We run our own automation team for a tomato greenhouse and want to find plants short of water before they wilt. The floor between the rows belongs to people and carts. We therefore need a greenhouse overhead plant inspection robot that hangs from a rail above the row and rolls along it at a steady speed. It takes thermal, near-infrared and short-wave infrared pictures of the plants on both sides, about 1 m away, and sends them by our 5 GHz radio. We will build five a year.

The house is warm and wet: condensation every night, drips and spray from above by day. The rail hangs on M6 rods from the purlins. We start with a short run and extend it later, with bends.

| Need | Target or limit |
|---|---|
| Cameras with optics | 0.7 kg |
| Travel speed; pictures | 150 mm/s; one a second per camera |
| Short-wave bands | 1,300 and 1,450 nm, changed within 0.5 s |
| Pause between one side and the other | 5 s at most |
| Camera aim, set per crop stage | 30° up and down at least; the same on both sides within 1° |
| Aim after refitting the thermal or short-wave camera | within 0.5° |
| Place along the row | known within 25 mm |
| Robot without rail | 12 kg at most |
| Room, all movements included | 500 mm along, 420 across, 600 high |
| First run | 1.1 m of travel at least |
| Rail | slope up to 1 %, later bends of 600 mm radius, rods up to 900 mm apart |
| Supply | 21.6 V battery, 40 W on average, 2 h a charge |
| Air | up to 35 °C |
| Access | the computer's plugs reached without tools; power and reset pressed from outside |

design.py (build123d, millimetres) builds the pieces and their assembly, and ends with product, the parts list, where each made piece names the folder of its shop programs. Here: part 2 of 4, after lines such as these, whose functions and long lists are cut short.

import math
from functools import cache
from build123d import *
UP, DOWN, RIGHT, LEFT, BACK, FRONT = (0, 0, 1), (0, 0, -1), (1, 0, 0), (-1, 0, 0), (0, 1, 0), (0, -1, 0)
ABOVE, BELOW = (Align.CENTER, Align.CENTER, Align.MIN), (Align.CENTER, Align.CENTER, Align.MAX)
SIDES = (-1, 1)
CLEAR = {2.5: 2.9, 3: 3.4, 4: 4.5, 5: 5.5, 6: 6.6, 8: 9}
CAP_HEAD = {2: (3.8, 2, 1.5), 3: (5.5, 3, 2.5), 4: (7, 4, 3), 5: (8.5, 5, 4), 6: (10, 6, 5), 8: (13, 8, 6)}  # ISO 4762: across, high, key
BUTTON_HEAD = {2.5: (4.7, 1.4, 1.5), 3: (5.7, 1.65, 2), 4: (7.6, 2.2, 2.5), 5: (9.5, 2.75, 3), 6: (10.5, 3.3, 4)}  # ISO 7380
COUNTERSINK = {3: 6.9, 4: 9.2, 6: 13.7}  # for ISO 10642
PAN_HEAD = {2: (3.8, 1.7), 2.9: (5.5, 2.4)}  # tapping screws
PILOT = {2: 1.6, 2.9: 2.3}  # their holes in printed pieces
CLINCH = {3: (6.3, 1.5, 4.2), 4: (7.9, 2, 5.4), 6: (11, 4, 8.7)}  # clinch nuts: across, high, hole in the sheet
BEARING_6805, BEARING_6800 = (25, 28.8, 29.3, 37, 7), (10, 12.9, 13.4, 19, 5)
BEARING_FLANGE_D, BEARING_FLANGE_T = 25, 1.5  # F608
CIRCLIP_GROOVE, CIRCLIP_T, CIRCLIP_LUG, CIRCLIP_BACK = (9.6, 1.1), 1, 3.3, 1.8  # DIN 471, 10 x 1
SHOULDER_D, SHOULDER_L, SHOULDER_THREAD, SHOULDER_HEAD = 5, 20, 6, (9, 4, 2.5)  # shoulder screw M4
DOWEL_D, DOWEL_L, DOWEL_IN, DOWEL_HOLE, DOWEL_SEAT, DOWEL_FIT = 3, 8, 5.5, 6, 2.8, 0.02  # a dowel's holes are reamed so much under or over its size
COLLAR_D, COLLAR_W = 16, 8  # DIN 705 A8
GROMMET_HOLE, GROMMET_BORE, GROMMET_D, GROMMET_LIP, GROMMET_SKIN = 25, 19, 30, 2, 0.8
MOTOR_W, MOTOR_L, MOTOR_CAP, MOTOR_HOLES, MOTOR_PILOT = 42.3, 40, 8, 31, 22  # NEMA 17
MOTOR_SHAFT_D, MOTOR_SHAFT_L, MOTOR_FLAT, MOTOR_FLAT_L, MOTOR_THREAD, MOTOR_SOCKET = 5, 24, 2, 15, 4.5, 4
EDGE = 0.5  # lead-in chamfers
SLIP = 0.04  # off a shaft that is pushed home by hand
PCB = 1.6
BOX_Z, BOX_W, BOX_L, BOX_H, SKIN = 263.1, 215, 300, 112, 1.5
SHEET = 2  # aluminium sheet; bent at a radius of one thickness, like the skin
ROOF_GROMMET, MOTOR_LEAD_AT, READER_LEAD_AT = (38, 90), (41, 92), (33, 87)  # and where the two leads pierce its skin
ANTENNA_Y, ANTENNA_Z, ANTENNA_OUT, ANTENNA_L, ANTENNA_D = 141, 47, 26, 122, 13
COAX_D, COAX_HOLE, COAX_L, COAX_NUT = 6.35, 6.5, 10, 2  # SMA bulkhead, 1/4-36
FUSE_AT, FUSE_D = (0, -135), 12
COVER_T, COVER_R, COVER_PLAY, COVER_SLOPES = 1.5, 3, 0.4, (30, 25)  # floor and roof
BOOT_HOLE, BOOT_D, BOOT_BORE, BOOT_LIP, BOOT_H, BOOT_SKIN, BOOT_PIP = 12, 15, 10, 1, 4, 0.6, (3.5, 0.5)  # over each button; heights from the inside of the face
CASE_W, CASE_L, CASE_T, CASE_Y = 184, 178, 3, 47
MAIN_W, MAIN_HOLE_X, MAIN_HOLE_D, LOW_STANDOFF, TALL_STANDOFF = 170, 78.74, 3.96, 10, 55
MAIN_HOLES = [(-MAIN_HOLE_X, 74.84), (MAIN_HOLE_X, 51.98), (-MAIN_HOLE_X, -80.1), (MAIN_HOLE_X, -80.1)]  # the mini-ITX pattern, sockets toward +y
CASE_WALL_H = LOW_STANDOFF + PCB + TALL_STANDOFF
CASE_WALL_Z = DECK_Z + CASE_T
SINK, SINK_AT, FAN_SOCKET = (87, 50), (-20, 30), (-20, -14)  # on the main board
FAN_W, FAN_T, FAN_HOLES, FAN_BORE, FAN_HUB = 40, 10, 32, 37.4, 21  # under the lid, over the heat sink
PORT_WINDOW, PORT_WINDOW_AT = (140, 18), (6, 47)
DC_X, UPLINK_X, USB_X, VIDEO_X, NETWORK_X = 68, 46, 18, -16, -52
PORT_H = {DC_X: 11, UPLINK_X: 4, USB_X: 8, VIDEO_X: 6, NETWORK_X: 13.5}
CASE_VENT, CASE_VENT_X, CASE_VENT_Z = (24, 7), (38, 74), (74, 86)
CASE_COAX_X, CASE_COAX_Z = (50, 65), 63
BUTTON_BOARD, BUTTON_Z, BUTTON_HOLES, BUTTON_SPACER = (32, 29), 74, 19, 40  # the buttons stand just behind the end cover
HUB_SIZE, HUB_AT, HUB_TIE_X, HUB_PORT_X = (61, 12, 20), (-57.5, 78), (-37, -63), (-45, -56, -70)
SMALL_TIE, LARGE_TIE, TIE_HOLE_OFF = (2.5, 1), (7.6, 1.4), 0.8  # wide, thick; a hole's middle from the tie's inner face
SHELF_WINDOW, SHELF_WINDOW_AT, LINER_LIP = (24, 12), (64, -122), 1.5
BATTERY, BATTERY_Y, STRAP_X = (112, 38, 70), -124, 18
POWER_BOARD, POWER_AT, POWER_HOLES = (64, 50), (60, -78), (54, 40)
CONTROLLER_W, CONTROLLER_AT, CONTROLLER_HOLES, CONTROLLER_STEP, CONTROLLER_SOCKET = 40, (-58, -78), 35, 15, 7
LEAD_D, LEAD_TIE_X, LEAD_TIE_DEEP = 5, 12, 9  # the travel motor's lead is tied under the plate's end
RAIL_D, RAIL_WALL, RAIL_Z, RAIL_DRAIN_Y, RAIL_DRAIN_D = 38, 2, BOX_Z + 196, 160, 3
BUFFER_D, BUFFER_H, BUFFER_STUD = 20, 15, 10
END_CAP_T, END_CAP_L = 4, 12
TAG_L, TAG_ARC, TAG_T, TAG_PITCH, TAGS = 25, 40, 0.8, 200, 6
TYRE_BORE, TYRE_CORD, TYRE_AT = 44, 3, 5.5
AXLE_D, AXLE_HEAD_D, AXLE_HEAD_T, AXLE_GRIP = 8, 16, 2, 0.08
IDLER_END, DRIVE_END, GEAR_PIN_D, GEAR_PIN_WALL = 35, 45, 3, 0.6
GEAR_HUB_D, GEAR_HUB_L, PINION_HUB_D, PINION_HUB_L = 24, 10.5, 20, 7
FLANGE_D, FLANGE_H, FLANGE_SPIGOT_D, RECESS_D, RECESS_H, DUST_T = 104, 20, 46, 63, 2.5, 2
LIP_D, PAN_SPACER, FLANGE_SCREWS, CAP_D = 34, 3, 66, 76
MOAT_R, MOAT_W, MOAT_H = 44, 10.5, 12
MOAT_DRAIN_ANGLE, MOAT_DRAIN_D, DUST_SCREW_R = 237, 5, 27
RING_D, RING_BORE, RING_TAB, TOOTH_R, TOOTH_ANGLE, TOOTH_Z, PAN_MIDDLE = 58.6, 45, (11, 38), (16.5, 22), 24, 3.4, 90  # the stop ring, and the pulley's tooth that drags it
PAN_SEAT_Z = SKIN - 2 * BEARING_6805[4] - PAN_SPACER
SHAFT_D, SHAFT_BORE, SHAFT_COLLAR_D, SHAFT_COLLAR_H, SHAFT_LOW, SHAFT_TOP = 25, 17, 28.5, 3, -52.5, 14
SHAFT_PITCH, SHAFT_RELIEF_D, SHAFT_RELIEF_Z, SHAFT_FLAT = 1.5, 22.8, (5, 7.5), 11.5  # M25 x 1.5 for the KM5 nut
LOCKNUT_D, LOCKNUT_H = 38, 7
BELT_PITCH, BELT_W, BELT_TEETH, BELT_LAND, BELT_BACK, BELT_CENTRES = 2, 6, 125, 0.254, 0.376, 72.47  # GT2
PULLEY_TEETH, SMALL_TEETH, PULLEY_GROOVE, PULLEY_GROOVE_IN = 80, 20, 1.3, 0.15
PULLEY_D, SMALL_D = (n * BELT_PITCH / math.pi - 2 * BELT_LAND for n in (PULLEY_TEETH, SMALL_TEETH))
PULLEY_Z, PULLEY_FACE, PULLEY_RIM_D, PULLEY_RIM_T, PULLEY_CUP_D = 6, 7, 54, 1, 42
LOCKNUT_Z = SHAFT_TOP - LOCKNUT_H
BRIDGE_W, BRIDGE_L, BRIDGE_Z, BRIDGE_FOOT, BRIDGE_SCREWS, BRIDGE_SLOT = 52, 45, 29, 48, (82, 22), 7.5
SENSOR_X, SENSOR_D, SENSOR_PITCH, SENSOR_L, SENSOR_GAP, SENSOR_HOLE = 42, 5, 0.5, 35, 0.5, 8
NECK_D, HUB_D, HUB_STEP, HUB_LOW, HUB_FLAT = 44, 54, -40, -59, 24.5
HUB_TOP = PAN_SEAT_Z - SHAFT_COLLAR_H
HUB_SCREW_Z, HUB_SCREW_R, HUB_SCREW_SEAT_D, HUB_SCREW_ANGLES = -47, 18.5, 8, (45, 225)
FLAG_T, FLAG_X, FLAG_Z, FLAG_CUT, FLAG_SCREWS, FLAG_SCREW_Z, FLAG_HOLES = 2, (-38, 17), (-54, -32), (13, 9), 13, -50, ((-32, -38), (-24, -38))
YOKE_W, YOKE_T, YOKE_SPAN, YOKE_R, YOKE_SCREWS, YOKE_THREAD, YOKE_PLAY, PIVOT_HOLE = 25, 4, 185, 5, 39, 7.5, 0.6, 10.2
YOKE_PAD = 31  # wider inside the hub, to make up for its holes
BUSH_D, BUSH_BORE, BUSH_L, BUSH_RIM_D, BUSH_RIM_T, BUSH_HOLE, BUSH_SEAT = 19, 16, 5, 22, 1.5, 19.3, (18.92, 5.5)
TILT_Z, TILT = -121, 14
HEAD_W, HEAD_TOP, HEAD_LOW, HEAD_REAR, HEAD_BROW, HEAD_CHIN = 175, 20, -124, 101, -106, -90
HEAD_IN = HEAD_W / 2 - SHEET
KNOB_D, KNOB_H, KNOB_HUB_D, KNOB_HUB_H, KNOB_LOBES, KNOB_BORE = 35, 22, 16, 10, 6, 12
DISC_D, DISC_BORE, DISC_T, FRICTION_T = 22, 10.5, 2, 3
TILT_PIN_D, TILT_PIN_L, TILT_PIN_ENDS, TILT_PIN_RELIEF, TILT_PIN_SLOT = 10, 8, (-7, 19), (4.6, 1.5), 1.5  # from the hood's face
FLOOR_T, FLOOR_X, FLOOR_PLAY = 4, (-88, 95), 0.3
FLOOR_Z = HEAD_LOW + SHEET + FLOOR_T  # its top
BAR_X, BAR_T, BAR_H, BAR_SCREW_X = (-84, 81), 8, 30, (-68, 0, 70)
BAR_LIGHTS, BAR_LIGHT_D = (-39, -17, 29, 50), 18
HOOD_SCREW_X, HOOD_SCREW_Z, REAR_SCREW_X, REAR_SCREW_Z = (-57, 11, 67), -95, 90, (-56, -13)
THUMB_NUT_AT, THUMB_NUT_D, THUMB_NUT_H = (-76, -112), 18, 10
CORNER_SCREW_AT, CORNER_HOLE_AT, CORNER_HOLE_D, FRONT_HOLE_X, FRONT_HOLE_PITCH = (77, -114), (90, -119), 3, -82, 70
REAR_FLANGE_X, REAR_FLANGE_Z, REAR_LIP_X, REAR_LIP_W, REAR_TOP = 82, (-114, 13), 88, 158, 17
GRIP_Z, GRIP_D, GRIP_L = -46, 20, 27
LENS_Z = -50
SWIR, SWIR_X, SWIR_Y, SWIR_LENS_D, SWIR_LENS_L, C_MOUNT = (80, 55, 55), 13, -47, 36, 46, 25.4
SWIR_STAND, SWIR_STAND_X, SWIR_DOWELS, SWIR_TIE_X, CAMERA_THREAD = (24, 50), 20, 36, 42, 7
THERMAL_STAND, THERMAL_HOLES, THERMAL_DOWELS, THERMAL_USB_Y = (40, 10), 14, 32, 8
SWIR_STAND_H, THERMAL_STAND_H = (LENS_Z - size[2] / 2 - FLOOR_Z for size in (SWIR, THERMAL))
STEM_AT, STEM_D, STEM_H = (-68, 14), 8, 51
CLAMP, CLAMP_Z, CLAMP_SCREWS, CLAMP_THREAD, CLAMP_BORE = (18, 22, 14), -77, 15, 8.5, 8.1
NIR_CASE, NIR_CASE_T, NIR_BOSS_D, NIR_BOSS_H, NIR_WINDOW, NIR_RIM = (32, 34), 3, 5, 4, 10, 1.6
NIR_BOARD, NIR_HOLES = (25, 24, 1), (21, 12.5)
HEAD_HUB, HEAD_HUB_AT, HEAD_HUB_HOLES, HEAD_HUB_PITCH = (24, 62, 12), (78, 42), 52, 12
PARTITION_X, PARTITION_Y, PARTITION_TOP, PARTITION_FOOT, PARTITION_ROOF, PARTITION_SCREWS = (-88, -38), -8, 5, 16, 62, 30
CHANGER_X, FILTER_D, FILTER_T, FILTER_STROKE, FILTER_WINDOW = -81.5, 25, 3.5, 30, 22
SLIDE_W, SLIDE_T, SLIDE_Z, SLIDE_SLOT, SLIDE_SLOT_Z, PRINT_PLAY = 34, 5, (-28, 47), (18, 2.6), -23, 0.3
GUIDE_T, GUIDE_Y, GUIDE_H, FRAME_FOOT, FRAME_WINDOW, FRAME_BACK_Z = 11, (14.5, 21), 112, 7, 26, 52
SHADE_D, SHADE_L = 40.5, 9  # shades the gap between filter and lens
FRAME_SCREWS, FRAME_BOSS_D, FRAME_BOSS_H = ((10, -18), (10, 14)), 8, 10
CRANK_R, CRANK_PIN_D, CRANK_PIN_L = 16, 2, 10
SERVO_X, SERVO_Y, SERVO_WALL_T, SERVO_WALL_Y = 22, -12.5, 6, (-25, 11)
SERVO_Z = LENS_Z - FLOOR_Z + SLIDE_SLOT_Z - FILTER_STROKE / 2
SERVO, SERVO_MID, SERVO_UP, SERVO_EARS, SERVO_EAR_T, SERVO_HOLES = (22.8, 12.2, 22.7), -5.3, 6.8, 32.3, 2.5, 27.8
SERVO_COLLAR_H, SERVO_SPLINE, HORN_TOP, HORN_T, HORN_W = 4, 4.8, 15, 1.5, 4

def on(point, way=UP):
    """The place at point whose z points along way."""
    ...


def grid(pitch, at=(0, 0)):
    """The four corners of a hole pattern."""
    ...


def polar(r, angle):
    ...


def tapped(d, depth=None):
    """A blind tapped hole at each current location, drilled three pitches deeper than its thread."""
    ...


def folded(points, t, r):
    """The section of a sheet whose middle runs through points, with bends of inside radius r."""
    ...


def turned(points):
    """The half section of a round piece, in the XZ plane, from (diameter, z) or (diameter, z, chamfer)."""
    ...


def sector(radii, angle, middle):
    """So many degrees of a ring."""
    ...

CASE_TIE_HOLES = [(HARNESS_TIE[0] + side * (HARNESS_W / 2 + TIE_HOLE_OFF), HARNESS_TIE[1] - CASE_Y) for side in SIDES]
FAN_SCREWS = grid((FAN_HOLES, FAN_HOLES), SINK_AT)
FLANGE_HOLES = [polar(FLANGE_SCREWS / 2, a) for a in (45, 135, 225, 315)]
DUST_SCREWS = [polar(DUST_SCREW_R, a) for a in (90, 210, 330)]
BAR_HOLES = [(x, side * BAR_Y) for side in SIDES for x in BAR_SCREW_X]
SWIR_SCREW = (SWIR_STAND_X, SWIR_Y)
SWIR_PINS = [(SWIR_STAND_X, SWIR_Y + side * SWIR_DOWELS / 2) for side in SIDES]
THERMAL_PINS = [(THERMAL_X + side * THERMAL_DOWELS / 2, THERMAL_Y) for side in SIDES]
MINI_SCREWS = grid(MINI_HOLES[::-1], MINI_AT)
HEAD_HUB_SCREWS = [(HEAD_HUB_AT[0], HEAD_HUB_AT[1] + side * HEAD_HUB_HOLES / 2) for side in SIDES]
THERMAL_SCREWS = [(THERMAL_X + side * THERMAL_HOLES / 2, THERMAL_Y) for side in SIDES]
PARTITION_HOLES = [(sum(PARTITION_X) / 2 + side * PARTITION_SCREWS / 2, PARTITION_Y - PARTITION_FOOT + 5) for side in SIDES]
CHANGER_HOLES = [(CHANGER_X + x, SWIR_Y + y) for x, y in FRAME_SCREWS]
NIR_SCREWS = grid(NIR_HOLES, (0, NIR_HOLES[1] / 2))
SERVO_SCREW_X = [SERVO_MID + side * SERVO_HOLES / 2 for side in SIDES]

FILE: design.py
def make_case_floor():
    with BuildPart() as floor:
        Box(CASE_W, CASE_L, CASE_T, align=ABOVE)
        with Locations(*MAIN_HOLES, *CASE_TIE_HOLES):
            Hole(CLEAR[3] / 2)
    return floor.part


def make_case_lid():
    """The fan draws air through it from under the roof; the air leaves by the vents at both ends of the case."""
    with BuildPart() as lid:
        Box(CASE_W, CASE_L, CASE_T, align=ABOVE)
        with Locations(*MAIN_HOLES, *FAN_SCREWS):
            Hole(CLEAR[3] / 2)
        with Locations(SINK_AT):
            Hole(FAN_BORE / 2 - 1)
    return lid.part


def make_case_side():
    with BuildPart() as side:
        Box(CASE_L - 2 * CASE_T, CASE_WALL_H, CASE_T, align=ABOVE)
    return side.part


CASE_MID_Z = CASE_WALL_Z + CASE_WALL_H / 2


def make_case_back():
    with BuildPart() as back:
        with BuildSketch():
            Rectangle(CASE_W, CASE_WALL_H)
            with GridLocations(CASE_VENT_X[1] - CASE_VENT_X[0], CASE_VENT_Z[1] - CASE_VENT_Z[0], 4, 4):
                SlotOverall(*CASE_VENT, mode=Mode.SUBTRACT)
        extrude(amount=CASE_T)
    return back.part


def make_case_front():
    """Seen from inside the case; y is the height over the underside of the box."""
    with BuildPart() as front:
        with BuildSketch():
            with Locations((0, CASE_MID_Z)):
                Rectangle(CASE_W, CASE_WALL_H)
            with Locations(PORT_WINDOW_AT):
                RectangleRounded(*PORT_WINDOW, 2, mode=Mode.SUBTRACT)
            with Locations(*[(x, z) for x in CASE_VENT_X for z in CASE_VENT_Z]):
                SlotOverall(*CASE_VENT, mode=Mode.SUBTRACT)
            with Locations(*[(x, HUB_AT[1] + side * (HUB_SIZE[2] + CASE_T) / 2) for x in HUB_TIE_X for side in SIDES]):
                SlotCenterToCenter(SMALL_TIE[0] + 0.5, CASE_T, mode=Mode.SUBTRACT)
        extrude(amount=CASE_T)
        with Locations(*[(x, CASE_COAX_Z) for x in CASE_COAX_X]):
            Hole(COAX_HOLE / 2)
        with Locations(*[(0, BUTTON_Z + side * BUTTON_HOLES / 2) for side in SIDES]):
            Hole(CLEAR[3] / 2)
    return front.part


BOARD_HOLE, BOARD_CORNER = 3.2, 2


def make_power_board():
    with BuildPart() as board:
        with BuildSketch():
            RectangleRounded(*POWER_BOARD, BOARD_CORNER)
        extrude(amount=PCB)
        with Locations(*grid(POWER_HOLES)):
            Hole(BOARD_HOLE / 2)
    return board.part


def make_button_board():
    with BuildPart() as board:
        with BuildSketch():
            RectangleRounded(*BUTTON_BOARD, BOARD_CORNER)
        extrude(amount=PCB)
        with GridLocations(0, BUTTON_HOLES, 1, 2):
            Hole(BOARD_HOLE / 2)
    return board.part


# Pan unit

def make_pan_flange():
    seat, recess = BEARING_6805[3], RECESS_H - FLANGE_H
    with BuildPart() as flange:
        revolve(turned([(RECESS_D, -FLANGE_H, EDGE), (FLANGE_D, -FLANGE_H, EDGE), (FLANGE_D, 0, EDGE), (FLANGE_SPIGOT_D, 0), (FLANGE_SPIGOT_D, SKIN, EDGE),
                        (seat, SKIN, EDGE), (seat, PAN_SEAT_Z), (LIP_D, PAN_SEAT_Z), (LIP_D, recess), (RECESS_D, recess)]))
        with Locations(*FLANGE_HOLES):
            tapped(4)
        with BuildSketch():
            Circle(MOAT_R + MOAT_W / 2)
            Circle(MOAT_R - MOAT_W / 2, mode=Mode.SUBTRACT)
        extrude(amount=-MOAT_H, mode=Mode.SUBTRACT)
        with Locations((SENSOR_X, 0)):
            Hole(SENSOR_D / 2)
        with Locations(polar(MOAT_R, MOAT_DRAIN_ANGLE)):
            Hole(MOAT_DRAIN_D / 2)
        with Locations(*[on((*at, recess), DOWN) for at in DUST_SCREWS]):
            tapped(3)
    return flange.part


def make_bearing_cap():
    with BuildPart() as cap:
        Cylinder(CAP_D / 2, SKIN, align=ABOVE)
        Hole(LIP_D / 2)
        with Locations(*FLANGE_HOLES):
            Hole(CLEAR[4] / 2)
    return cap.part


def make_stop_ring():
    """Lies loose between the heads of the flange screws. The pulley drags it along until its tab meets one, so the head makes a whole turn and no second."""
    with BuildPart() as stop:
        with BuildSketch():
            Circle(RING_D / 2)
            Rectangle(*RING_TAB, align=(Align.CENTER, Align.MIN))
            Circle(RING_BORE / 2, mode=Mode.SUBTRACT)
            add(sector((TOOTH_R[0], RING_BORE / 2 + 1), TOOTH_ANGLE, 90))
        extrude(amount=SKIN)
    return stop.part


def ring(outside, bore, height):
    with BuildPart() as part:
        Cylinder(outside / 2, height, align=ABOVE)
        Hole(bore / 2)
    return part.part


INNER_SPACER, OUTER_SPACER = (SHAFT_COLLAR_D, SHAFT_D + 0.1), (BEARING_6805[3] - 0.2, LIP_D - 1)


def make_inner_spacer():
    return ring(*INNER_SPACER, PAN_SPACER)


def make_outer_spacer():
    return ring(*OUTER_SPACER, PAN_SPACER)


def make_dust_ring():
    with BuildPart() as dust:
        add(ring(RECESS_D - 1, NECK_D + 1, DUST_T))
        with Locations(*DUST_SCREWS):
            Hole(CLEAR[3] / 2)
    return dust.part


def make_pan_shaft():
    """Hollow for the head's cables; seats for two 6805 bearings, and a flat that drives the pulley."""
    slip, (relief_low, relief_top), (seat, deep) = SHAFT_D - SLIP, SHAFT_RELIEF_Z, BUSH_SEAT
    with BuildPart() as shaft:
        revolve(turned([(SHAFT_BORE, SHAFT_LOW, EDGE), (slip, SHAFT_LOW, EDGE), (slip, HUB_TOP), (SHAFT_COLLAR_D, HUB_TOP), (SHAFT_COLLAR_D, PAN_SEAT_Z), (SHAFT_D, PAN_SEAT_Z),
                        (SHAFT_D, relief_low), (SHAFT_RELIEF_D, relief_low), (SHAFT_RELIEF_D, relief_top), (SHAFT_D, relief_top), (SHAFT_D, SHAFT_TOP, 1),
                        (seat, SHAFT_TOP, EDGE), (seat, SHAFT_TOP - deep), (SHAFT_BORE, SHAFT_TOP - deep)]))
        with Locations((SHAFT_FLAT + SHAFT_D / 2, 0, SKIN - EDGE)):
            Box(SHAFT_D, SHAFT_D, SHAFT_TOP, align=ABOVE, mode=Mode.SUBTRACT)
        with Locations(on((0, 0, HUB_SCREW_Z), (*polar(1, HUB_SCREW_ANGLES[0]), 0))):
            Hole(4 / 2)
    return shaft.part


def pulley_bore():
    with BuildSketch() as bore:
        Circle(SHAFT_D / 2 + 0.03)
        with Locations((SHAFT_FLAT + 0.05 + SHAFT_D / 2, 0)):
            Rectangle(SHAFT_D, SHAFT_D, mode=Mode.SUBTRACT)
        fillet(bore.vertices().filter_by(lambda v: v.X > 0), 2.2)
    return bore.sketch


def pulley_tooth():
    """The collar under the pulley, with the tooth for the stop ring."""
    with BuildSketch() as outline:
        Circle(SHAFT_COLLAR_D / 2)
        add(sector((SHAFT_D / 2, TOOTH_R[1]), TOOTH_ANGLE, 270 - PAN_MIDDLE))
        fillet(outline.vertices().filter_by(lambda v: -TOOTH_R[0] < v.X < 0), 2.1)
    return outline.sketch


def make_pan_pulley():
    """GT2, 80 teeth; the lock nut lies sunk in it, and is turned from above with a pronged socket."""
    top, rim = PULLEY_Z + PULLEY_FACE, PULLEY_Z - PULLEY_RIM_T
    with BuildPart() as pulley:
        revolve(turned([(0, SKIN), (SHAFT_COLLAR_D, SKIN), (SHAFT_COLLAR_D, rim), (PULLEY_RIM_D, rim), (PULLEY_RIM_D, PULLEY_Z), (PULLEY_D, PULLEY_Z),
                        (PULLEY_D, top), (PULLEY_CUP_D, top, EDGE), (PULLEY_CUP_D, LOCKNUT_Z), (0, LOCKNUT_Z)]))
        extrude(Plane.XY.offset(rim) * pulley_tooth(), amount=rim - TOOTH_Z, dir=DOWN)
        extrude(pulley_bore(), amount=top, mode=Mode.SUBTRACT)
        with BuildSketch(Plane.XY.offset(rim)):
            with PolarLocations(PULLEY_D / 2 - PULLEY_GROOVE_IN, PULLEY_TEETH):
                Circle(PULLEY_GROOVE / 2)  # drilled grooves
        extrude(amount=top, mode=Mode.SUBTRACT)
    return pulley.part


def make_motor_bridge():
    """The pan motor stands on it, shaft down; its feet have clinch nuts."""
    foot, top, leg = SKIN + SHEET / 2, BRIDGE_Z - SHEET / 2, (BRIDGE_W - SHEET) / 2
    with BuildPart() as bridge:
        extrude(Plane.XZ * folded([(-BRIDGE_FOOT, foot), (-leg, foot), (-leg, top), (leg, top), (leg, foot), (BRIDGE_FOOT, foot)], SHEET, SHEET), amount=BRIDGE_L / 2, both=True)
        Hole(MOTOR_PILOT / 2 + 0.1)
        with GridLocations(MOTOR_HOLES, MOTOR_HOLES, 2, 2):
            Hole(CLEAR[3] / 2)
        with Locations(*grid(BRIDGE_SCREWS)):
            Hole(CLINCH[4][2] / 2)
    return bridge.part


YOKE_Z = HUB_LOW + YOKE_T  # its top


def make_pan_hub():
    with BuildPart() as hub:
        revolve(turned([(SHAFT_D, HUB_LOW), (HUB_D, HUB_LOW, EDGE), (HUB_D, HUB_STEP, EDGE), (NECK_D, HUB_STEP), (NECK_D, HUB_TOP, EDGE), (SHAFT_D, HUB_TOP, EDGE)]))
        with Locations((0, 0, HUB_LOW)):
            Box(YOKE_PAD + YOKE_PLAY, HUB_D, YOKE_T, align=ABOVE, mode=Mode.SUBTRACT)
            with Locations((0, -HUB_FLAT - HUB_D / 2)):
                Box(HUB_D, HUB_D, HUB_STEP - HUB_LOW, align=ABOVE, mode=Mode.SUBTRACT)
        with Locations(*[on((0, side * YOKE_SCREWS / 2, YOKE_Z), DOWN) for side in SIDES]):
            tapped(4, YOKE_THREAD)
        with Locations(*[on((side * FLAG_SCREWS / 2, -HUB_FLAT, FLAG_SCREW_Z), FRONT) for side in SIDES]):
            tapped(3)
        with Locations(*[on((*polar(HUB_D / 2, a), HUB_SCREW_Z), (*polar(1, a), 0)) for a in HUB_SCREW_ANGLES]):
            CounterBoreHole(CLEAR[4] / 2, HUB_SCREW_SEAT_D / 2, HUB_D / 2 - HUB_SCREW_R, HUB_D / 2)
    return hub.part


def make_home_flag():
    """Magnetic steel; its far corner passes under the home sensor."""
    (left, right), (low, top) = FLAG_X, FLAG_Z
    with BuildPart() as flag:
        with BuildSketch() as outline:
            Polygon((right, low), (right, top), (left, top), (left, low + FLAG_CUT[1]), (left + FLAG_CUT[0], low), align=None)
            fillet(outline.vertices(), 1.5)
        extrude(amount=FLAG_T)
        with Locations(*[(side * FLAG_SCREWS / 2, FLAG_SCREW_Z) for side in SIDES], *FLAG_HOLES):
            Hole(CLEAR[3] / 2)
    return flag.part


def make_yoke():
    """About the tilt axis."""
    y, top = (YOKE_SPAN + YOKE_T) / 2, YOKE_Z - TILT_Z - YOKE_T / 2
    with BuildPart() as yoke:
        extrude(Plane.YZ * folded([(-y, 0), (-y, top), (y, top), (y, 0)], YOKE_T, YOKE_R), amount=YOKE_W / 2, both=True)
        with Locations(*[on((0, side * y, 0), BACK) for side in SIDES]):
            Cylinder(YOKE_W / 2, YOKE_T)
            Hole(PIVOT_HOLE / 2, YOKE_T)
        with BuildSketch(Plane.XY.offset(top)):
            Circle(HUB_D / 2)
            Rectangle(YOKE_PAD, HUB_D, mode=Mode.INTERSECT)
        extrude(amount=YOKE_T / 2, both=True)
        Hole(BUSH_HOLE / 2)
        with GridLocations(0, YOKE_SCREWS, 1, 2):
            Hole(CLEAR[4] / 2)
    return yoke.part


def make_friction_washer():
    return ring(DISC_D, DISC_BORE, FRICTION_T)


def make_tilt_pin():
    """Screwed tight into the hood; the head hangs on its journal, whether the knob on its outer end is tight, loose or off."""
    (inner, outer), (neck, wide) = TILT_PIN_ENDS, TILT_PIN_RELIEF
    with BuildPart() as pin:
        revolve(turned([(0, inner), (6, inner, 0.7), (6, -wide), (neck, -wide), (neck, 0), (TILT_PIN_D, 0, 0.2), (TILT_PIN_D, TILT_PIN_L, EDGE), (neck, TILT_PIN_L),
                        (neck, TILT_PIN_L + wide), (6, TILT_PIN_L + wide), (6, outer, 0.7), (0, outer)]))
        with Locations((0, 0, outer)):
            Box(TILT_PIN_D, TILT_PIN_SLOT, TILT_PIN_SLOT, align=BELOW, mode=Mode.SUBTRACT)
    return pin.part


# Head

def make_hood():
    """Open at the front, where its roof overhangs the lenses."""
    y, z, brow = (HEAD_W - SHEET) / 2, HEAD_TOP - SHEET / 2, HEAD_TOP - 2 * SHEET
    with BuildPart() as hood:
        extrude(Plane.YZ.offset(HEAD_BROW) * folded([(-y, HEAD_LOW), (-y, z), (y, z), (y, HEAD_LOW)], SHEET, SHEET), amount=HEAD_REAR - HEAD_BROW, dir=RIGHT)
        with BuildSketch(Plane.XZ):
            Polygon((HEAD_BROW, HEAD_LOW), (HEAD_CHIN, HEAD_LOW), (HEAD_BROW, brow), align=None)
        extrude(amount=HEAD_W, both=True, mode=Mode.SUBTRACT)
        Hole(GROMMET_HOLE / 2)
        with Locations(on((0, 0, 0), BACK)):
            Hole(CLINCH[6][2] / 2)
        with Locations(*[on((x, 0, HOOD_SCREW_Z), BACK) for x in HOOD_SCREW_X]):
            Hole(CLEAR[5] / 2)
        with Locations(*[on((REAR_SCREW_X, 0, z), BACK) for z in REAR_SCREW_Z]):
            Hole(CLEAR[4] / 2)
        for (x, z), d in ((THUMB_NUT_AT, CLEAR[4]), (CORNER_SCREW_AT, CLEAR[3]), (CORNER_HOLE_AT, CORNER_HOLE_D)):
            with Locations(on((x, -HEAD_W / 2, z), FRONT)):
                Hole(d / 2, SHEET)
    return hood.part

def make_rear_wall():
    """Two flanges for the hood's screws, and a lip under the floor."""
    x, y, lip = HEAD_REAR - SHEET / 2, HEAD_IN - SHEET / 2, HEAD_LOW + SHEET / 2
    with BuildPart() as wall:
        extrude(Plane.XY.offset(REAR_FLANGE_Z[0]) * folded([(REAR_FLANGE_X, -y), (x, -y), (x, y), (REAR_FLANGE_X, y)], SHEET, SHEET), amount=REAR_FLANGE_Z[1] - REAR_FLANGE_Z[0], dir=UP)
        extrude(Plane.XZ * folded([(REAR_LIP_X, lip), (x, lip), (x, REAR_TOP)], SHEET, SHEET), amount=REAR_LIP_W / 2, both=True)
        with Locations(*[on((REAR_SCREW_X, 0, z), BACK) for z in REAR_SCREW_Z]):
            Hole(CLINCH[4][2] / 2)
        with Locations(on((HEAD_REAR, 0, GRIP_Z), RIGHT)):
            Hole(CLEAR[5] / 2)
    return wall.part


FLOOR_HOLES = {CLEAR[4]: BAR_HOLES + [STEM_AT], CLEAR[3]: PARTITION_HOLES + CHANGER_HOLES + HEAD_HUB_SCREWS, CLEAR[2.5]: MINI_SCREWS}
FLOOR_SINKS = {3: [(FRONT_HOLE_X, k * FRONT_HOLE_PITCH) for k in (-1, 0, 1)], 4: THERMAL_SCREWS, 6: [SWIR_SCREW]}


def make_head_floor():
    with BuildPart() as floor:
        with BuildSketch():
            with Locations((sum(FLOOR_X) / 2, 0)):
                RectangleRounded(FLOOR_X[1] - FLOOR_X[0], 2 * (HEAD_IN - FLOOR_PLAY), 2)
        extrude(amount=FLOOR_T)
        for d, points in FLOOR_HOLES.items():
            with Locations(*points):
                Hole(d / 2)
        for d, points in FLOOR_SINKS.items():
            with Locations(*[on((*at, 0), DOWN) for at in points]):
                CounterSinkHole(CLEAR[d] / 2, COUNTERSINK[d] / 2, counter_sink_angle=90)
        with Locations(*[(*at, FLOOR_T) for at in SWIR_PINS + THERMAL_PINS]):
            Hole((DOWEL_D + DOWEL_FIT) / 2, DOWEL_SEAT)  # blind, so that no pin can drop out
    return floor.part


def make_side_bar():
    with BuildPart() as bar:
        with Locations((sum(BAR_X) / 2, 0)):
            Box(BAR_X[1] - BAR_X[0], BAR_T, BAR_H, align=ABOVE)
        with Locations(*[on((x, 0, 0), DOWN) for x in BAR_SCREW_X]):
            tapped(4)
        with Locations(*[on((x, 0, HOOD_SCREW_Z - FLOOR_Z), BACK) for x in HOOD_SCREW_X]):
            Hole(5 / 2)
        for (x, z), d in ((THUMB_NUT_AT, 4), (CORNER_SCREW_AT, 3)):
            with Locations(on((x, 0, z - FLOOR_Z), BACK)):
                Hole(d / 2)
        with Locations(*[on((x, 0, BAR_H / 2), BACK) for x in BAR_LIGHTS]):
            Hole(BAR_LIGHT_D / 2)
    return bar.part


def make_partition():
    """Keeps stray light from the short-wave lens."""
    foot = FLOOR_Z + SHEET / 2
    section = folded([(PARTITION_Y - PARTITION_FOOT, foot), (PARTITION_Y, foot), (PARTITION_Y, PARTITION_TOP), (PARTITION_Y - PARTITION_ROOF, PARTITION_TOP)], SHEET, SHEET)
    with BuildPart() as partition:
        extrude(Plane.YZ.offset(PARTITION_X[0]) * section, amount=PARTITION_X[1] - PARTITION_X[0], dir=RIGHT)
        with Locations(*[(*at, FLOOR_Z) for at in PARTITION_HOLES]):
            Hole(CLEAR[3] / 2, SHEET)
    return partition.part


def make_short_wave_stand():
    """A round and a diamond pin below, and two more above, set the camera's aim."""
    with BuildPart() as stand:
        Box(*SWIR_STAND, SWIR_STAND_H, align=ABOVE)
        Hole(CLEAR[6] / 2)
        with Locations((0, 0, 0), (0, 0, SWIR_STAND_H)):
            with GridLocations(0, SWIR_DOWELS, 1, 2):
                Hole((DOWEL_D - DOWEL_FIT) / 2, DOWEL_HOLE)
    return stand.part


def make_thermal_stand():
    with BuildPart() as stand:
        Box(*THERMAL_STAND, THERMAL_STAND_H, align=ABOVE)
        with GridLocations(THERMAL_HOLES, 0, 2, 1):
            Hole(CLEAR[4] / 2)
        with Locations((0, 0, 0), (0, 0, THERMAL_STAND_H)):
            with GridLocations(THERMAL_DOWELS, 0, 2, 1):
                Hole((DOWEL_D - DOWEL_FIT) / 2, DOWEL_HOLE)
    return stand.part


def make_camera_post():
    with BuildPart() as post:
        revolve(turned([(0, 0), (STEM_D, 0), (STEM_D, STEM_H, EDGE), (0, STEM_H)]))
        with Locations(on((0, 0, 0), DOWN)):
            tapped(4)
    return post.part


def make_camera_clamp():
    """Slides and turns on the post; the thumb screw sets it."""
    with BuildPart() as clamp:
        Box(*CLAMP)
        Hole(CLAMP_BORE / 2)
        with Locations(on((-CLAMP[0] / 2, 0, 0), LEFT)):
            Hole(4 / 2, CLAMP[0] / 2)
        with Locations(*[on((-CLAMP[0] / 2, side * CLAMP_SCREWS / 2, 0), LEFT) for side in SIDES]):
            tapped(3, CLAMP_THREAD)
    return clamp.part


NIR_DROP = CLAMP_Z - LENS_Z


def make_camera_case():
    """Clear case of the board camera, about the lens, face down; its tongue is screwed to the clamp."""
    with BuildPart() as case:
        with BuildSketch():
            with Locations((0, NIR_HOLES[1] / 5)):
                RectangleRounded(*NIR_CASE, 3)
                RectangleRounded(NIR_CASE[0] - 2 * NIR_RIM, NIR_CASE[1] - 2 * NIR_RIM, 3 - NIR_RIM, mode=Mode.SUBTRACT)
            with Locations(*NIR_SCREWS):
                Circle(NIR_BOSS_D / 2)
        extrude(amount=NIR_CASE_T + NIR_BOSS_H)
        with BuildSketch():
            with Locations((0, NIR_HOLES[1] / 5)):
                RectangleRounded(*NIR_CASE, 3)
            with Locations((0, NIR_DROP + CLAMP[2] / 2)):
                RectangleRounded(CLAMP[1] + 2, 2 * CLAMP[2], 2)
            RectangleRounded(NIR_WINDOW, NIR_WINDOW, 1, mode=Mode.SUBTRACT)
        extrude(amount=NIR_CASE_T)
        with Locations(*[(*at, NIR_CASE_T + NIR_BOSS_H) for at in NIR_SCREWS]):
            Hole(PILOT[2] / 2, NIR_BOSS_H + 2)
        with Locations((0, NIR_DROP)):
            Hole(CLEAR[4] / 2)
            with GridLocations(CLAMP_SCREWS, 0, 2, 1):
                Hole(CLEAR[3] / 2)
    return case.part


def make_filter_frame():
    """Two grooved guides for the slide; behind them a shade round the lens, and the servo's wall."""
    ears, groove = SERVO_X - SERVO_EAR_T, SLIDE_T / 2 + PRINT_PLAY
    with BuildPart() as frame:
        with Locations((-GUIDE_T / 2, SERVO_WALL_Y[0])):
            Box(ears + GUIDE_T / 2, GUIDE_Y[1] - SERVO_WALL_Y[0], FRAME_FOOT, align=Align.MIN)
        with BuildSketch():
            Rectangle(GUIDE_T, 2 * GUIDE_Y[1])
            Rectangle(GUIDE_T, 2 * GUIDE_Y[0], mode=Mode.SUBTRACT)
            Rectangle(2 * groove, SLIDE_W + 2 * PRINT_PLAY, mode=Mode.SUBTRACT)
        extrude(amount=GUIDE_H)
        with Locations((groove, -GUIDE_Y[0], FRAME_BACK_Z)):
            Box(GUIDE_T / 2 - groove, 2 * GUIDE_Y[0], GUIDE_H - FRAME_BACK_Z, align=Align.MIN)
        with Locations(on((groove, 0, LENS_Z - FLOOR_Z), RIGHT)):
            Cylinder(SHADE_D / 2, GUIDE_T / 2 - groove + SHADE_L, align=ABOVE)
        with Locations(on((GUIDE_T / 2 + SHADE_L, 0, LENS_Z - FLOOR_Z), RIGHT)):
            CounterBoreHole(FRAME_WINDOW / 2, SWIR_LENS_D / 2 + PRINT_PLAY, SHADE_L)
        with BuildSketch(Plane.YZ.offset(ears)):
            with Locations((SERVO_WALL_Y[0], 0)):
                Rectangle(SERVO_WALL_Y[1] - SERVO_WALL_Y[0], SERVO_Z + SERVO[1] / 2, align=Align.MIN)
            with Locations((SERVO_Y - SERVO_MID, SERVO_Z)):
                Rectangle(SERVO[0] + 2 * PRINT_PLAY, SERVO[1] + 2 * PRINT_PLAY, mode=Mode.SUBTRACT)
            with Locations(*[(SERVO_Y - x, SERVO_Z) for x in SERVO_SCREW_X]):
                Circle(PILOT[2] / 2, mode=Mode.SUBTRACT)
        extrude(amount=-SERVO_WALL_T)
        with Locations(*FRAME_SCREWS):
            Cylinder(FRAME_BOSS_D / 2, FRAME_BOSS_H, align=ABOVE)
            Hole(PILOT[2.9] / 2, FRAME_BOSS_H)
    return frame.part


def make_filter_slide():
    """About the lower filter, back down; the crank's pin runs in the slot."""
    with BuildPart() as slide:
        with BuildSketch():
            with Locations((0, sum(SLIDE_Z) / 2)):
                RectangleRounded(SLIDE_W, SLIDE_Z[1] - SLIDE_Z[0], 2)
            with Locations((0, SLIDE_SLOT_Z)):
                SlotOverall(*SLIDE_SLOT, mode=Mode.SUBTRACT)
        extrude(amount=SLIDE_T)
        with Locations((0, 0, SLIDE_T), (0, FILTER_STROKE, SLIDE_T)):
            CounterBoreHole(FILTER_WINDOW / 2, FILTER_D / 2 + PRINT_PLAY, FILTER_T)
    return slide.part


# Standard parts

def hexagon(flats):
    with BuildSketch() as outline:
        RegularPolygon(flats / 2, 6, major_radius=False)
    return outline.sketch


def shank(d, length):
    """A thread from z = 0 down, as the section's first points."""
    return [(0, -length), (d, -length, min(0.12 * d, 0.6)), (d, 0)]


@cache
def make_cap_screw(d, length, head=None):
    across, high, key = head or CAP_HEAD[d]
    with BuildPart() as screw:
        revolve(turned([*shank(d, length), (across, 0), (across, high, high / 10), (0, high)]))
        extrude(Plane.XY.offset(high) * hexagon(key), amount=-0.55 * high, mode=Mode.SUBTRACT)
    return screw.part


@cache
def make_button_screw(d, length):
    across, high, key = BUTTON_HEAD[d]
    with BuildPart() as screw:
        with BuildSketch(Plane.XZ):
            with BuildLine():
                dome = ThreePointArc((across / 2, 0.15 * high), (0.38 * across, 0.65 * high), (0.62 * key, high))
                Polyline(dome @ 1, (0, high), (0, -length), (0.38 * d, -length), (d / 2, 0.12 * d - length), (d / 2, 0), (across / 2, 0), dome @ 0)
            make_face()
        revolve()
        extrude(Plane.XY.offset(high) * hexagon(key), amount=-0.7 * high, mode=Mode.SUBTRACT)
    return screw.part


@cache
def make_washered_screw(d, length, washer):
    """A button head screw with a captive washer, which bears on z = 0."""
    with BuildPart() as screw:
        add(make_washer(*washer))
        with Locations((0, 0, washer[2])):
            add(make_button_screw(d, length))
    return screw.part


def make_countersunk_screw(d, length):
    with BuildPart() as screw:
        revolve(turned([*shank(d, length)[:2], (d, -0.62 * d), (2.24 * d, 0), (0, 0)]))
        extrude(hexagon(BUTTON_HEAD[d][2]), amount=-0.4 * d, mode=Mode.SUBTRACT)
    return screw.part


def make_shoulder_screw():
    """Its shoulder seats on z = 0."""
    across, high, key = SHOULDER_HEAD
    with BuildPart() as screw:
        revolve(turned([*shank(4, SHOULDER_THREAD), (SHOULDER_D, 0), (SHOULDER_D, SHOULDER_L), (across, SHOULDER_L), (across, SHOULDER_L + high, high / 10), (0, SHOULDER_L + high)]))
        extrude(Plane.XY.offset(SHOULDER_L + high) * hexagon(key), amount=-high / 2, mode=Mode.SUBTRACT)
    return screw.part


@cache
def make_dowel(d, length):
    with BuildPart() as dowel:
        revolve(turned([(0, 0), (d, 0, d / 10), (d, length, d / 10), (0, length)]))
    return dowel.part


def make_diamond_pin():
    """The end that stands out is relieved along x, toward its round partner, so that their distance needn't match the holes'."""
    with BuildPart() as pin:
        add(make_dowel(DOWEL_D, DOWEL_L))
        with BuildSketch(Plane.XY.offset(DOWEL_IN)):
            Circle(DOWEL_D)
            Polygon((DOWEL_D / 3, 0), (0, 0.65 * DOWEL_D), (-DOWEL_D / 3, 0), (0, -0.65 * DOWEL_D), mode=Mode.SUBTRACT)
        extrude(amount=DOWEL_L, mode=Mode.SUBTRACT)
    return pin.part


def make_spring_pin():
    with BuildPart() as pin:
        Cylinder(GEAR_PIN_D / 2, GEAR_HUB_D)
        chamfer(pin.edges().filter_by(GeomType.CIRCLE), GEAR_PIN_WALL / 2)
        Hole(GEAR_PIN_D / 2 - GEAR_PIN_WALL)
        with Locations((0, -GEAR_PIN_D / 2)):
            Box(0.6 * GEAR_PIN_WALL, GEAR_PIN_D, GEAR_HUB_D, mode=Mode.SUBTRACT)
    return pin.part


def make_circlip():
    inner, gap, lug = CIRCLIP_GROOVE[0] / 2, 2.4, 3
    with BuildPart() as clip:
        with BuildSketch():
            with Locations((0, 0.2 * CIRCLIP_BACK)):
                Circle(inner + 0.8 * CIRCLIP_BACK)
            Rectangle(gap + 2 * lug, inner + CIRCLIP_LUG, align=(Align.CENTER, Align.MAX))
            Circle(inner + CIRCLIP_LUG, mode=Mode.INTERSECT)
            Circle(inner, mode=Mode.SUBTRACT)
            Rectangle(gap, 2 * inner, align=(Align.CENTER, Align.MAX), mode=Mode.SUBTRACT)
            with Locations(*[(side * (gap + lug) / 2, -6) for side in SIDES]):
                Circle(lug / 4, mode=Mode.SUBTRACT)
        extrude(amount=CIRCLIP_T)
    return clip.part


@cache
def make_tapping_screw(d, length):
    across, high = PAN_HEAD[d]
    with BuildPart() as screw:
        revolve(turned([(0, -length), (0.2 * d, -length), (d, 0.8 * d - length), (d, 0), (across, 0), (across, high, 0.35 * high), (0, high)]))
        with Locations((0, 0, high)):
            Box(d, 0.25 * d, high, mode=Mode.SUBTRACT)
            Box(0.25 * d, d, high, mode=Mode.SUBTRACT)
    return screw.part


@cache
def make_set_screw(d, length):
    with BuildPart() as screw:
        revolve(turned([*shank(d, length), (0, 0)]))
        extrude(hexagon(d / 2), amount=-0.39 * length, mode=Mode.SUBTRACT)
    return screw.part


def make_rod(d, length):
    with BuildPart() as rod:
        revolve(turned([*shank(d, length), (0, 0)]))
    return rod.part


@cache
def make_nut(d, flats, high):
    with BuildPart() as nut:
        extrude(hexagon(flats), amount=high)
        revolve(turned([(d, 0), (flats, 0), (1.2 * flats, 0.08 * flats), (1.2 * flats, high - 0.08 * flats), (flats, high), (d, high)]), mode=Mode.INTERSECT)
    return nut.part


def make_hexagon_bolt(d, length, flats, high):
    with BuildPart() as bolt:
        add(make_nut(d, flats, high))
        revolve(turned([*shank(d, length), (d, high), (0, high)]))
    return bolt.part


def make_insert_nut():
    """ISO 7040 M8."""
    with BuildPart() as nut:
        add(make_nut(8, 13, 6.8))
        revolve(turned([(8, 6.8), (12.2, 6.8), (12.2, 9.2, 0.9), (8, 9.2)]))
    return nut.part


@cache
def make_washer(outside, bore, t):
    return ring(outside, bore, t)


@cache
def make_clinch_nut(d):
    across, high, hole = CLINCH[d]
    with BuildPart() as nut:
        Cylinder(across / 2, high, align=ABOVE)
        Cylinder(hole / 2, 0.9, align=BELOW)
        Hole(d / 2)
    return nut.part


@cache
def make_standoff(d, flats, length, stud=0):
    with BuildPart() as standoff:
        extrude(hexagon(flats), amount=length)
        with Locations((0, 0, length)):
            Hole(d / 2, 7 if stud else length)
        if stud:
            Cylinder(d / 2, stud, align=BELOW)
    return standoff.part


@cache
def make_inner_ring(size):
    return ring(size[1], size[0], size[4])


@cache
def make_outer_ring(size, flanged=False):
    with BuildPart() as outer:
        revolve(turned([(size[2], 0), (size[3], 0, 0.3), (size[3], size[4], 0.3), (size[2], size[4])]))
        if flanged:
            Cylinder(BEARING_FLANGE_D / 2, BEARING_FLANGE_T, align=ABOVE)
            Hole(size[2] / 2)
    return outer.part


def make_collar():
    with BuildPart() as collar:
        revolve(turned([(AXLE_D, 0), (COLLAR_D, 0, EDGE), (COLLAR_D, COLLAR_W, EDGE), (AXLE_D, COLLAR_W)]))
        with Locations(on((COLLAR_D / 2, 0, COLLAR_W / 2), RIGHT)):
            Hole(4 / 2, COLLAR_D / 2)
    return collar.part


def make_tyre():
    with BuildPart() as tyre:
        Torus((TYRE_BORE + TYRE_CORD) / 2, TYRE_CORD / 2)
    return tyre.part


def make_lock_nut():
    with BuildPart() as nut:
        revolve(turned([(SHAFT_D, 0), (32, 0), (LOCKNUT_D, 1.5), (LOCKNUT_D, LOCKNUT_H), (SHAFT_D, LOCKNUT_H)]))
        with PolarLocations(LOCKNUT_D / 2, 4):
            Box(4, 5, LOCKNUT_H, align=ABOVE, mode=Mode.SUBTRACT)
    return nut.part


def make_grommet(panel):
    with BuildPart() as grommet:
        with Locations((0, 0, GROMMET_LIP / 2), (0, 0, -panel - GROMMET_LIP / 2)):
            Cylinder(GROMMET_D / 2, GROMMET_LIP)
        fillet(grommet.edges(), 0.4 * GROMMET_LIP)
        Cylinder(GROMMET_HOLE / 2, panel, align=BELOW)
        Hole(GROMMET_BORE / 2)
    return grommet.part


def make_roof_grommet():
    """Closed by a skin, which is pierced for the two leads and grips them."""
    skin_z = GROMMET_LIP - GROMMET_SKIN / 2
    with BuildPart() as grommet:
        add(make_grommet(SKIN))
        with Locations((0, 0, skin_z)):
            Cylinder(GROMMET_BORE / 2, GROMMET_SKIN)
        for (x, y), way, d in ((MOTOR_LEAD_AT, (0, 1, 1), LEAD_D), (READER_LEAD_AT, UP, 3)):
            with Locations(on((x - ROOF_GROMMET[0], y - ROOF_GROMMET[1], skin_z), way)):
                Hole(d / 2, d)
    return grommet.part


def make_oval_grommet():
    with BuildPart() as grommet:
        for z, more, high, mode in ((-LINER_LIP, 1, LINER_LIP, Mode.ADD), (0, 0, SHEET, Mode.ADD), (SHEET, 1, LINER_LIP, Mode.ADD), (-LINER_LIP, -1, SHEET + 2 * LINER_LIP, Mode.SUBTRACT)):
            with BuildSketch(Plane.XY.offset(z)):
                SlotOverall(*(size + 2 * more * LINER_LIP for size in SHELF_WINDOW), rotation=90)
            extrude(amount=high, mode=mode)
    return grommet.part


def make_button_boot():
    """Seals its hole in the end cover; the pip under its skin presses the button."""
    (pip, reach), skin = BOOT_PIP, BOOT_H - BOOT_SKIN
    with BuildPart() as boot:
        revolve(turned([(0, -reach), (pip, -reach), (pip, skin), (BOOT_BORE, skin), (BOOT_BORE, -BOOT_LIP), (BOOT_D, -BOOT_LIP, EDGE), (BOOT_D, 0),
                        (BOOT_HOLE, 0), (BOOT_HOLE, COVER_T), (BOOT_D, COVER_T), (BOOT_D, BOOT_H, EDGE), (0, BOOT_H)]))
    return boot.part


def make_rail_plug():
    outside, bore = RAIL_D - 2 * RAIL_WALL + 0.04, RAIL_D - 4 * RAIL_WALL
    with BuildPart() as plug:
        revolve(turned([(bore, -END_CAP_L), (outside, -END_CAP_L, EDGE), (outside, 0), (RAIL_D, 0), (RAIL_D, END_CAP_T, END_CAP_T / 3), (0, END_CAP_T), (0, 0), (bore, 0)]))
    return plug.part


def make_cable_bush():
    """One is pressed into the top of the pan shaft; the other's rim is shut in between the yoke and the shaft's lower end."""
    with BuildPart() as bush:
        revolve(turned([(BUSH_BORE, -BUSH_L, EDGE), (BUSH_D, -BUSH_L, EDGE), (BUSH_D, 0), (BUSH_RIM_D, 0), (BUSH_RIM_D, BUSH_RIM_T), (BUSH_BORE, BUSH_RIM_T, EDGE)]))
    return bush.part


def make_buffer():
    with BuildPart() as buffer:
        Cylinder(BUFFER_D / 2, BUFFER_H, align=ABOVE)
        fillet(buffer.edges().group_by(Axis.Z)[-1], 2)
        Cylinder(6 / 2, BUFFER_STUD, align=BELOW)
    return buffer.part


def make_tag():
    with BuildPart() as tag:
        with BuildSketch(Plane.YZ):
            with Locations((0, -(RAIL_D + TAG_T) / 2)):
                Rectangle(TAG_L, TAG_T)
        revolve(axis=Axis.Y, revolution_arc=TAG_ARC)
    return tag.part


def make_tie(deep, high, size):
    """A strap closed round a bundle, in the YZ plane, with its head on top."""
    wide, t = size
    with BuildPart() as tie:
        with BuildSketch(Plane.YZ):
            RectangleRounded(deep + 2 * t, high + 2 * t, t)
            Rectangle(deep, high, mode=Mode.SUBTRACT)
        extrude(amount=wide / 2, both=True)
        with Locations((0, deep / 4, high / 2 + t)):
            Box(1.6 * wide, 4 * t, 3 * t, align=ABOVE)
    return tie.part


def make_star_knob():
    with BuildPart() as knob:
        with BuildSketch(Plane.XY.offset(KNOB_HUB_H)) as star:
            Circle(KNOB_D / 2)
            with PolarLocations(0.68 * KNOB_D, KNOB_LOBES):
                Circle(0.25 * KNOB_D, mode=Mode.SUBTRACT)
            fillet(star.vertices(), 0.08 * KNOB_D)
        extrude(amount=KNOB_H - KNOB_HUB_H)
        with Locations((0, 0, KNOB_H - KNOB_D)):
            Sphere(KNOB_D, rotation=(0, 90, 0), mode=Mode.INTERSECT)
        Cylinder(KNOB_HUB_D / 2, KNOB_HUB_H, align=ABOVE)
        Hole(6 / 2, KNOB_BORE)
    return knob.part


def make_round_knob(d, high, thread, bore=0, stud=0):
    """A black knob with a tapped bush or a stud."""
    with BuildPart() as knob:
        Cylinder(d / 2, high, align=ABOVE)
        fillet(knob.edges(), 1.5)
        if stud:
            Cylinder(thread / 2, stud, align=BELOW)
        else:
            Hole(thread / 2, bore)
    return knob.part


# Motors and belt

def make_motor_case():
    with BuildPart() as case:
        for top, high, corner in ((0, MOTOR_CAP, 4), (-MOTOR_CAP, MOTOR_L - 2 * MOTOR_CAP, 6), (MOTOR_CAP - MOTOR_L, MOTOR_CAP, 4)):
            with BuildSketch(Plane.XY.offset(top)) as square:
                Rectangle(MOTOR_W, MOTOR_W)
                chamfer(square.vertices(), corner)
            extrude(amount=-high)
        Cylinder(MOTOR_PILOT / 2, 2, align=ABOVE)
        Hole(MOTOR_SHAFT_D / 2 + 0.05, MOTOR_L - 4)
        with GridLocations(MOTOR_HOLES, MOTOR_HOLES, 2, 2):
            Hole(3 / 2, MOTOR_THREAD)
        with Locations((0, 0, -MOTOR_L)):
            Box(7, 14, MOTOR_SOCKET, align=BELOW)  # keyed socket
    return case.part


def make_motor_shaft():
    with BuildPart() as shaft:
        revolve(turned([(0, 4.05 - MOTOR_L), (MOTOR_SHAFT_D, 4.05 - MOTOR_L), (MOTOR_SHAFT_D, MOTOR_SHAFT_L, 0.3), (0, MOTOR_SHAFT_L)]))
        with Locations((MOTOR_FLAT + MOTOR_SHAFT_D / 2, 0, MOTOR_SHAFT_L - MOTOR_FLAT_L)):
            Box(MOTOR_SHAFT_D, MOTOR_SHAFT_D, MOTOR_SHAFT_L, align=ABOVE, mode=Mode.SUBTRACT)
    return shaft.part


SMALL_HUB_D, SMALL_HUB_L, SMALL_SCREW_Z = 16, 8, 3.5


def make_motor_pulley():
    end = SMALL_HUB_L + PULLEY_FACE
    with BuildPart() as pulley:
        revolve(turned([(MOTOR_SHAFT_D, 0), (SMALL_HUB_D, 0), (SMALL_HUB_D, SMALL_HUB_L), (SMALL_D, SMALL_HUB_L), (SMALL_D, end), (SMALL_HUB_D, end), (SMALL_HUB_D, end + 1), (MOTOR_SHAFT_D, end + 1)]))
        with BuildSketch(Plane.XY.offset(SMALL_HUB_L)):
            with PolarLocations(SMALL_D / 2 - PULLEY_GROOVE_IN, SMALL_TEETH):
                Circle(PULLEY_GROOVE / 2)
        extrude(amount=PULLEY_FACE, mode=Mode.SUBTRACT)
        with Locations(on((SMALL_HUB_D / 2, 0, SMALL_SCREW_Z), RIGHT), on((0, SMALL_HUB_D / 2, SMALL_SCREW_Z), BACK)):
            Hole(3 / 2, SMALL_HUB_D / 2 - 1.5)
    return pulley.part


def make_belt():
    """From the pan axis to the motor on +x; its teeth are left out."""
    with BuildPart() as belt:
        for more, mode in ((BELT_LAND + BELT_BACK, Mode.ADD), (0, Mode.SUBTRACT)):
            large, small = PULLEY_D / 2 + more, SMALL_D / 2 + more
            angle = math.degrees(math.acos((large - small) / BELT_CENTRES))
            (ax, ay), (bx, by) = polar(large, angle), polar(small, angle)
            with BuildSketch():
                with BuildLine():
                    ThreePointArc((ax, ay), (-large, 0), (ax, -ay))
                    ThreePointArc((BELT_CENTRES + bx, -by), (BELT_CENTRES + small, 0), (BELT_CENTRES + bx, by))
                    for side in SIDES:
                        Line((ax, side * ay), (BELT_CENTRES + bx, side * by))
                make_face()
            extrude(amount=BELT_W / 2, both=True, mode=mode)
    return belt.part


def make_servo_case():
    with BuildPart() as case:
        with Locations((SERVO_MID, 0, SERVO_UP)):
            Box(*SERVO, align=BELOW)
        with Locations((SERVO_MID, 0)):
            Box(SERVO_EARS, SERVO[1], SERVO_EAR_T, align=ABOVE)
        with Locations(*[(x, 0) for x in SERVO_SCREW_X]):
            Hole(2 / 2)
        with Locations((0, 0, SERVO_UP)):
            Cylinder(SERVO[1] / 2 - 0.3, SERVO_COLLAR_H, align=ABOVE)
            Hole(SERVO_SPLINE / 2 + 0.05, SERVO_COLLAR_H)
    return case.part


def make_servo_horn():
    with BuildPart() as horn:
        with BuildSketch(Plane.XY.offset(HORN_TOP)):
            with Locations((CRANK_R / 2, 0)):
                SlotCenterToCenter(CRANK_R, HORN_W)
        extrude(amount=-HORN_T)
        with Locations((0, 0, HORN_TOP)):
            Cylinder(SERVO_SPLINE / 2 + 1.2, HORN_TOP - SERVO_UP - SERVO_COLLAR_H - 0.05, align=BELOW)
            Cylinder(SERVO_SPLINE / 2, HORN_TOP - SERVO_UP + SERVO_COLLAR_H - 0.05, align=BELOW)
        with Locations((CRANK_R, 0)):
            Hole(CRANK_PIN_D / 2)  # the last hole, drilled out for the crank's screw
    return horn.part


def make_fan():
    """Blows along -z; rotor and frame are drawn as one."""
    with BuildPart() as fan:
        with BuildSketch():
            RectangleRounded(FAN_W, FAN_W, 3)
        extrude(amount=FAN_T)
        Hole(FAN_BORE / 2)
        with GridLocations(FAN_HOLES, FAN_HOLES, 2, 2):
            Hole(3.5 / 2)
        Cylinder(FAN_HUB / 2, FAN_T - EDGE, align=ABOVE)
        with PolarLocations((FAN_BORE + FAN_HUB) / 4, 3, -90):
            Box(10, 3.8, 2, align=ABOVE)
        with Locations((0, 0, 6)):
            with PolarLocations(13.5, 7):
                Box(8, 8, 0.8, rotation=(38, 0, 0))
    return fan.part


# Electrics

def make_module(size, holes):
    """A small cased module with two M3 threads in its base."""
    with BuildPart() as module:
        Box(*size, align=ABOVE)
        fillet(module.edges().filter_by(Axis.Z), 2)
        with GridLocations(0, holes, 1, 2):
            Hole(3 / 2, size[2] - EDGE if size[2] < 8 else 8)
    return module.part


def make_battery():
    with BuildPart() as pack:
        Box(*BATTERY, align=ABOVE)
        fillet(pack.edges().filter_by(Axis.Z), 9)
    return pack.part


def make_stack_board(sockets):
    """A stepper controller or the hub under them, with a keyed socket for each lead."""
    with BuildPart() as board:
        Box(CONTROLLER_W, CONTROLLER_W, PCB, align=ABOVE)
        with GridLocations(CONTROLLER_HOLES, CONTROLLER_HOLES, 2, 2):
            Hole(BOARD_HOLE / 2)
        with Locations((0, 0, PCB)):
            Box(10, 10, 1.5, align=ABOVE)
        for side, along, wide in sockets:
            with Locations(Rot(0, 0, side) * Pos(CONTROLLER_W / 2 - 4, along, PCB)):
                Box(8, wide, CONTROLLER_SOCKET, align=ABOVE)
    return board.part


def make_main_board():
    with BuildPart() as board:
        Box(MAIN_W, MAIN_W, PCB, align=ABOVE)
        with Locations(*MAIN_HOLES):
            Hole(MAIN_HOLE_D / 2)
        with Locations((*SINK_AT, PCB)):
            Box(*SINK, 10, align=ABOVE)  # computer module
        with Locations((6.5, 61, PCB), (*FAN_SOCKET, PCB)):
            Box(10, 4, 7, align=ABOVE)  # keyed sockets for the buttons and the fan
    return board.part


TONGUE, TONGUE_L = {DC_X: (5.5, 5.5), UPLINK_X: (7, 2), USB_X: (12, 4.5), VIDEO_X: (34, 3.5), NETWORK_X: (11.7, 8)}, 9
MICRO_L, NETWORK_L = 5, 12  # a micro USB tongue; what stands out of an RJ45 socket
HEAD_HUB_PORTS = [((k - 1.5) * HEAD_HUB_PITCH, TONGUE[kind]) for k, kind in enumerate((UPLINK_X, DC_X, USB_X, USB_X))]


def make_main_ports():
    with BuildPart() as ports:
        with Locations((8, MAIN_W / 2 - 15, PCB)):
            Box(130, 2, 2, align=ABOVE)
        for x, high in PORT_H.items():
            with Locations((x, MAIN_W / 2 - 7, PCB + high / 2)):
                Box(TONGUE[x][0] + 4, 14, high)
            with Locations((x, MAIN_W / 2, PCB + high / 2)):
                Box(TONGUE[x][0], 2 * TONGUE_L, TONGUE[x][1], mode=Mode.SUBTRACT)
    return ports.part


def make_heat_sink():
    with BuildPart() as sink:
        with Locations((*SINK_AT, PCB + 10)):
            Box(*SINK, 3, align=ABOVE)
            with GridLocations(5, 0, 18, 1):
                Box(2, SINK[1], 16, align=ABOVE)
    return sink.part


PLUG_L, PLUG_GRIP = 20, 0.04


@cache
def make_plug(tongue):
    """The tongue goes in along -z."""
    with BuildPart() as plug:
        Box(tongue[0] + 3, tongue[1] + 2, PLUG_L, align=ABOVE)
        fillet(plug.edges().filter_by(Axis.Z), 1.2)
        Box(tongue[0], tongue[1] + PLUG_GRIP, MICRO_L if tongue == TONGUE[UPLINK_X] else TONGUE_L, align=BELOW)
    return plug.part


def make_network_plug():
    """Without a boot it is 14.2 over its corners, and passes the pan axis."""
    wide, high = TONGUE[NETWORK_X]
    with BuildPart() as plug:
        with Locations((0, 0, -TONGUE_L)):
            Box(wide, high + PLUG_GRIP, TONGUE_L + NETWORK_L, align=ABOVE)
    return plug.part


def make_head_hub():
    """Its sockets face up: uplink, 5 V inlet, and two ports."""
    with BuildPart() as hub:
        add(make_module(HEAD_HUB, HEAD_HUB_HOLES))
        for y, tongue in HEAD_HUB_PORTS:
            with Locations((0, y, HEAD_HUB[2])):
                Box(*tongue, 2 * TONGUE_L, mode=Mode.SUBTRACT)
    return hub.part

def make_usb_hub():
    with BuildPart() as hub:
        Box(*HUB_SIZE)
        with Locations(*[(x - HUB_AT[0], HUB_SIZE[1] / 2) for x in HUB_PORT_X]):
            Box(TONGUE[USB_X][1], 2 * TONGUE_L, TONGUE[USB_X][0], mode=Mode.SUBTRACT)
    return hub.part


def make_coax_socket():
    """Angled SMA bulkhead; its flange seats behind the panel at z = 0."""
    with BuildPart() as socket:
        Box(8, 8, 7, align=BELOW)
        Cylinder(COAX_D / 2, COAX_L, align=ABOVE)
    return socket.part


KNUCKLE_Z, ANTENNA_FOOT_Z = ANTENNA_OUT + SKIN, SKIN + COAX_NUT + EDGE


def make_antenna_base():
    """Screwed on the socket; the whip turns stiffly on its pin."""
    neck = KNUCKLE_Z - ANTENNA_D / 2
    with BuildPart() as base:
        revolve(turned([(COAX_D, ANTENNA_FOOT_Z), (10, ANTENNA_FOOT_Z, EDGE), (10, neck), (5, neck), (5, KNUCKLE_Z + 2), (6.5, KNUCKLE_Z + 2), (6.5, KNUCKLE_Z + 4), (0, KNUCKLE_Z + 4), (0, COAX_L), (COAX_D, COAX_L)]))
    return base.part


def make_antenna_whip():
    with BuildPart() as whip:
        with BuildSketch(Plane.XY.offset(KNUCKLE_Z)):
            with BuildLine():
                Polyline((-7, 0), (-7, ANTENNA_D / 2), (30, ANTENNA_D / 2), (32, ANTENNA_D / 2 - EDGE), (ANTENNA_L - 3, ANTENNA_D / 2 - 1), (ANTENNA_L, ANTENNA_D / 2 - 3.5), (ANTENNA_L, 0), close=True)
            make_face()
        revolve(axis=Axis((0, 0, KNUCKLE_Z), RIGHT))
        add(make_antenna_base(), mode=Mode.SUBTRACT)
    return whip.part


FUSE_IN, TOGGLE_IN, CHARGE_IN, SOLDER_TAG = 18, 10, 11, 4  # how far they stand in from the floor


def make_fuse_holder():
    with BuildPart() as holder:
        revolve(turned([(0, -FUSE_IN), (FUSE_D - 2, -FUSE_IN), (FUSE_D - 2, -9), (FUSE_D, -9), (FUSE_D, 0), (16, 0), (16, 2), (13, 2), (13, 10), (15, 10), (15, 17, 1), (0, 17)]))
        with Locations((-3, 0, -FUSE_IN), (3, 0, -FUSE_IN)):
            Box(0.8, 3, SOLDER_TAG, align=BELOW)
    return holder.part
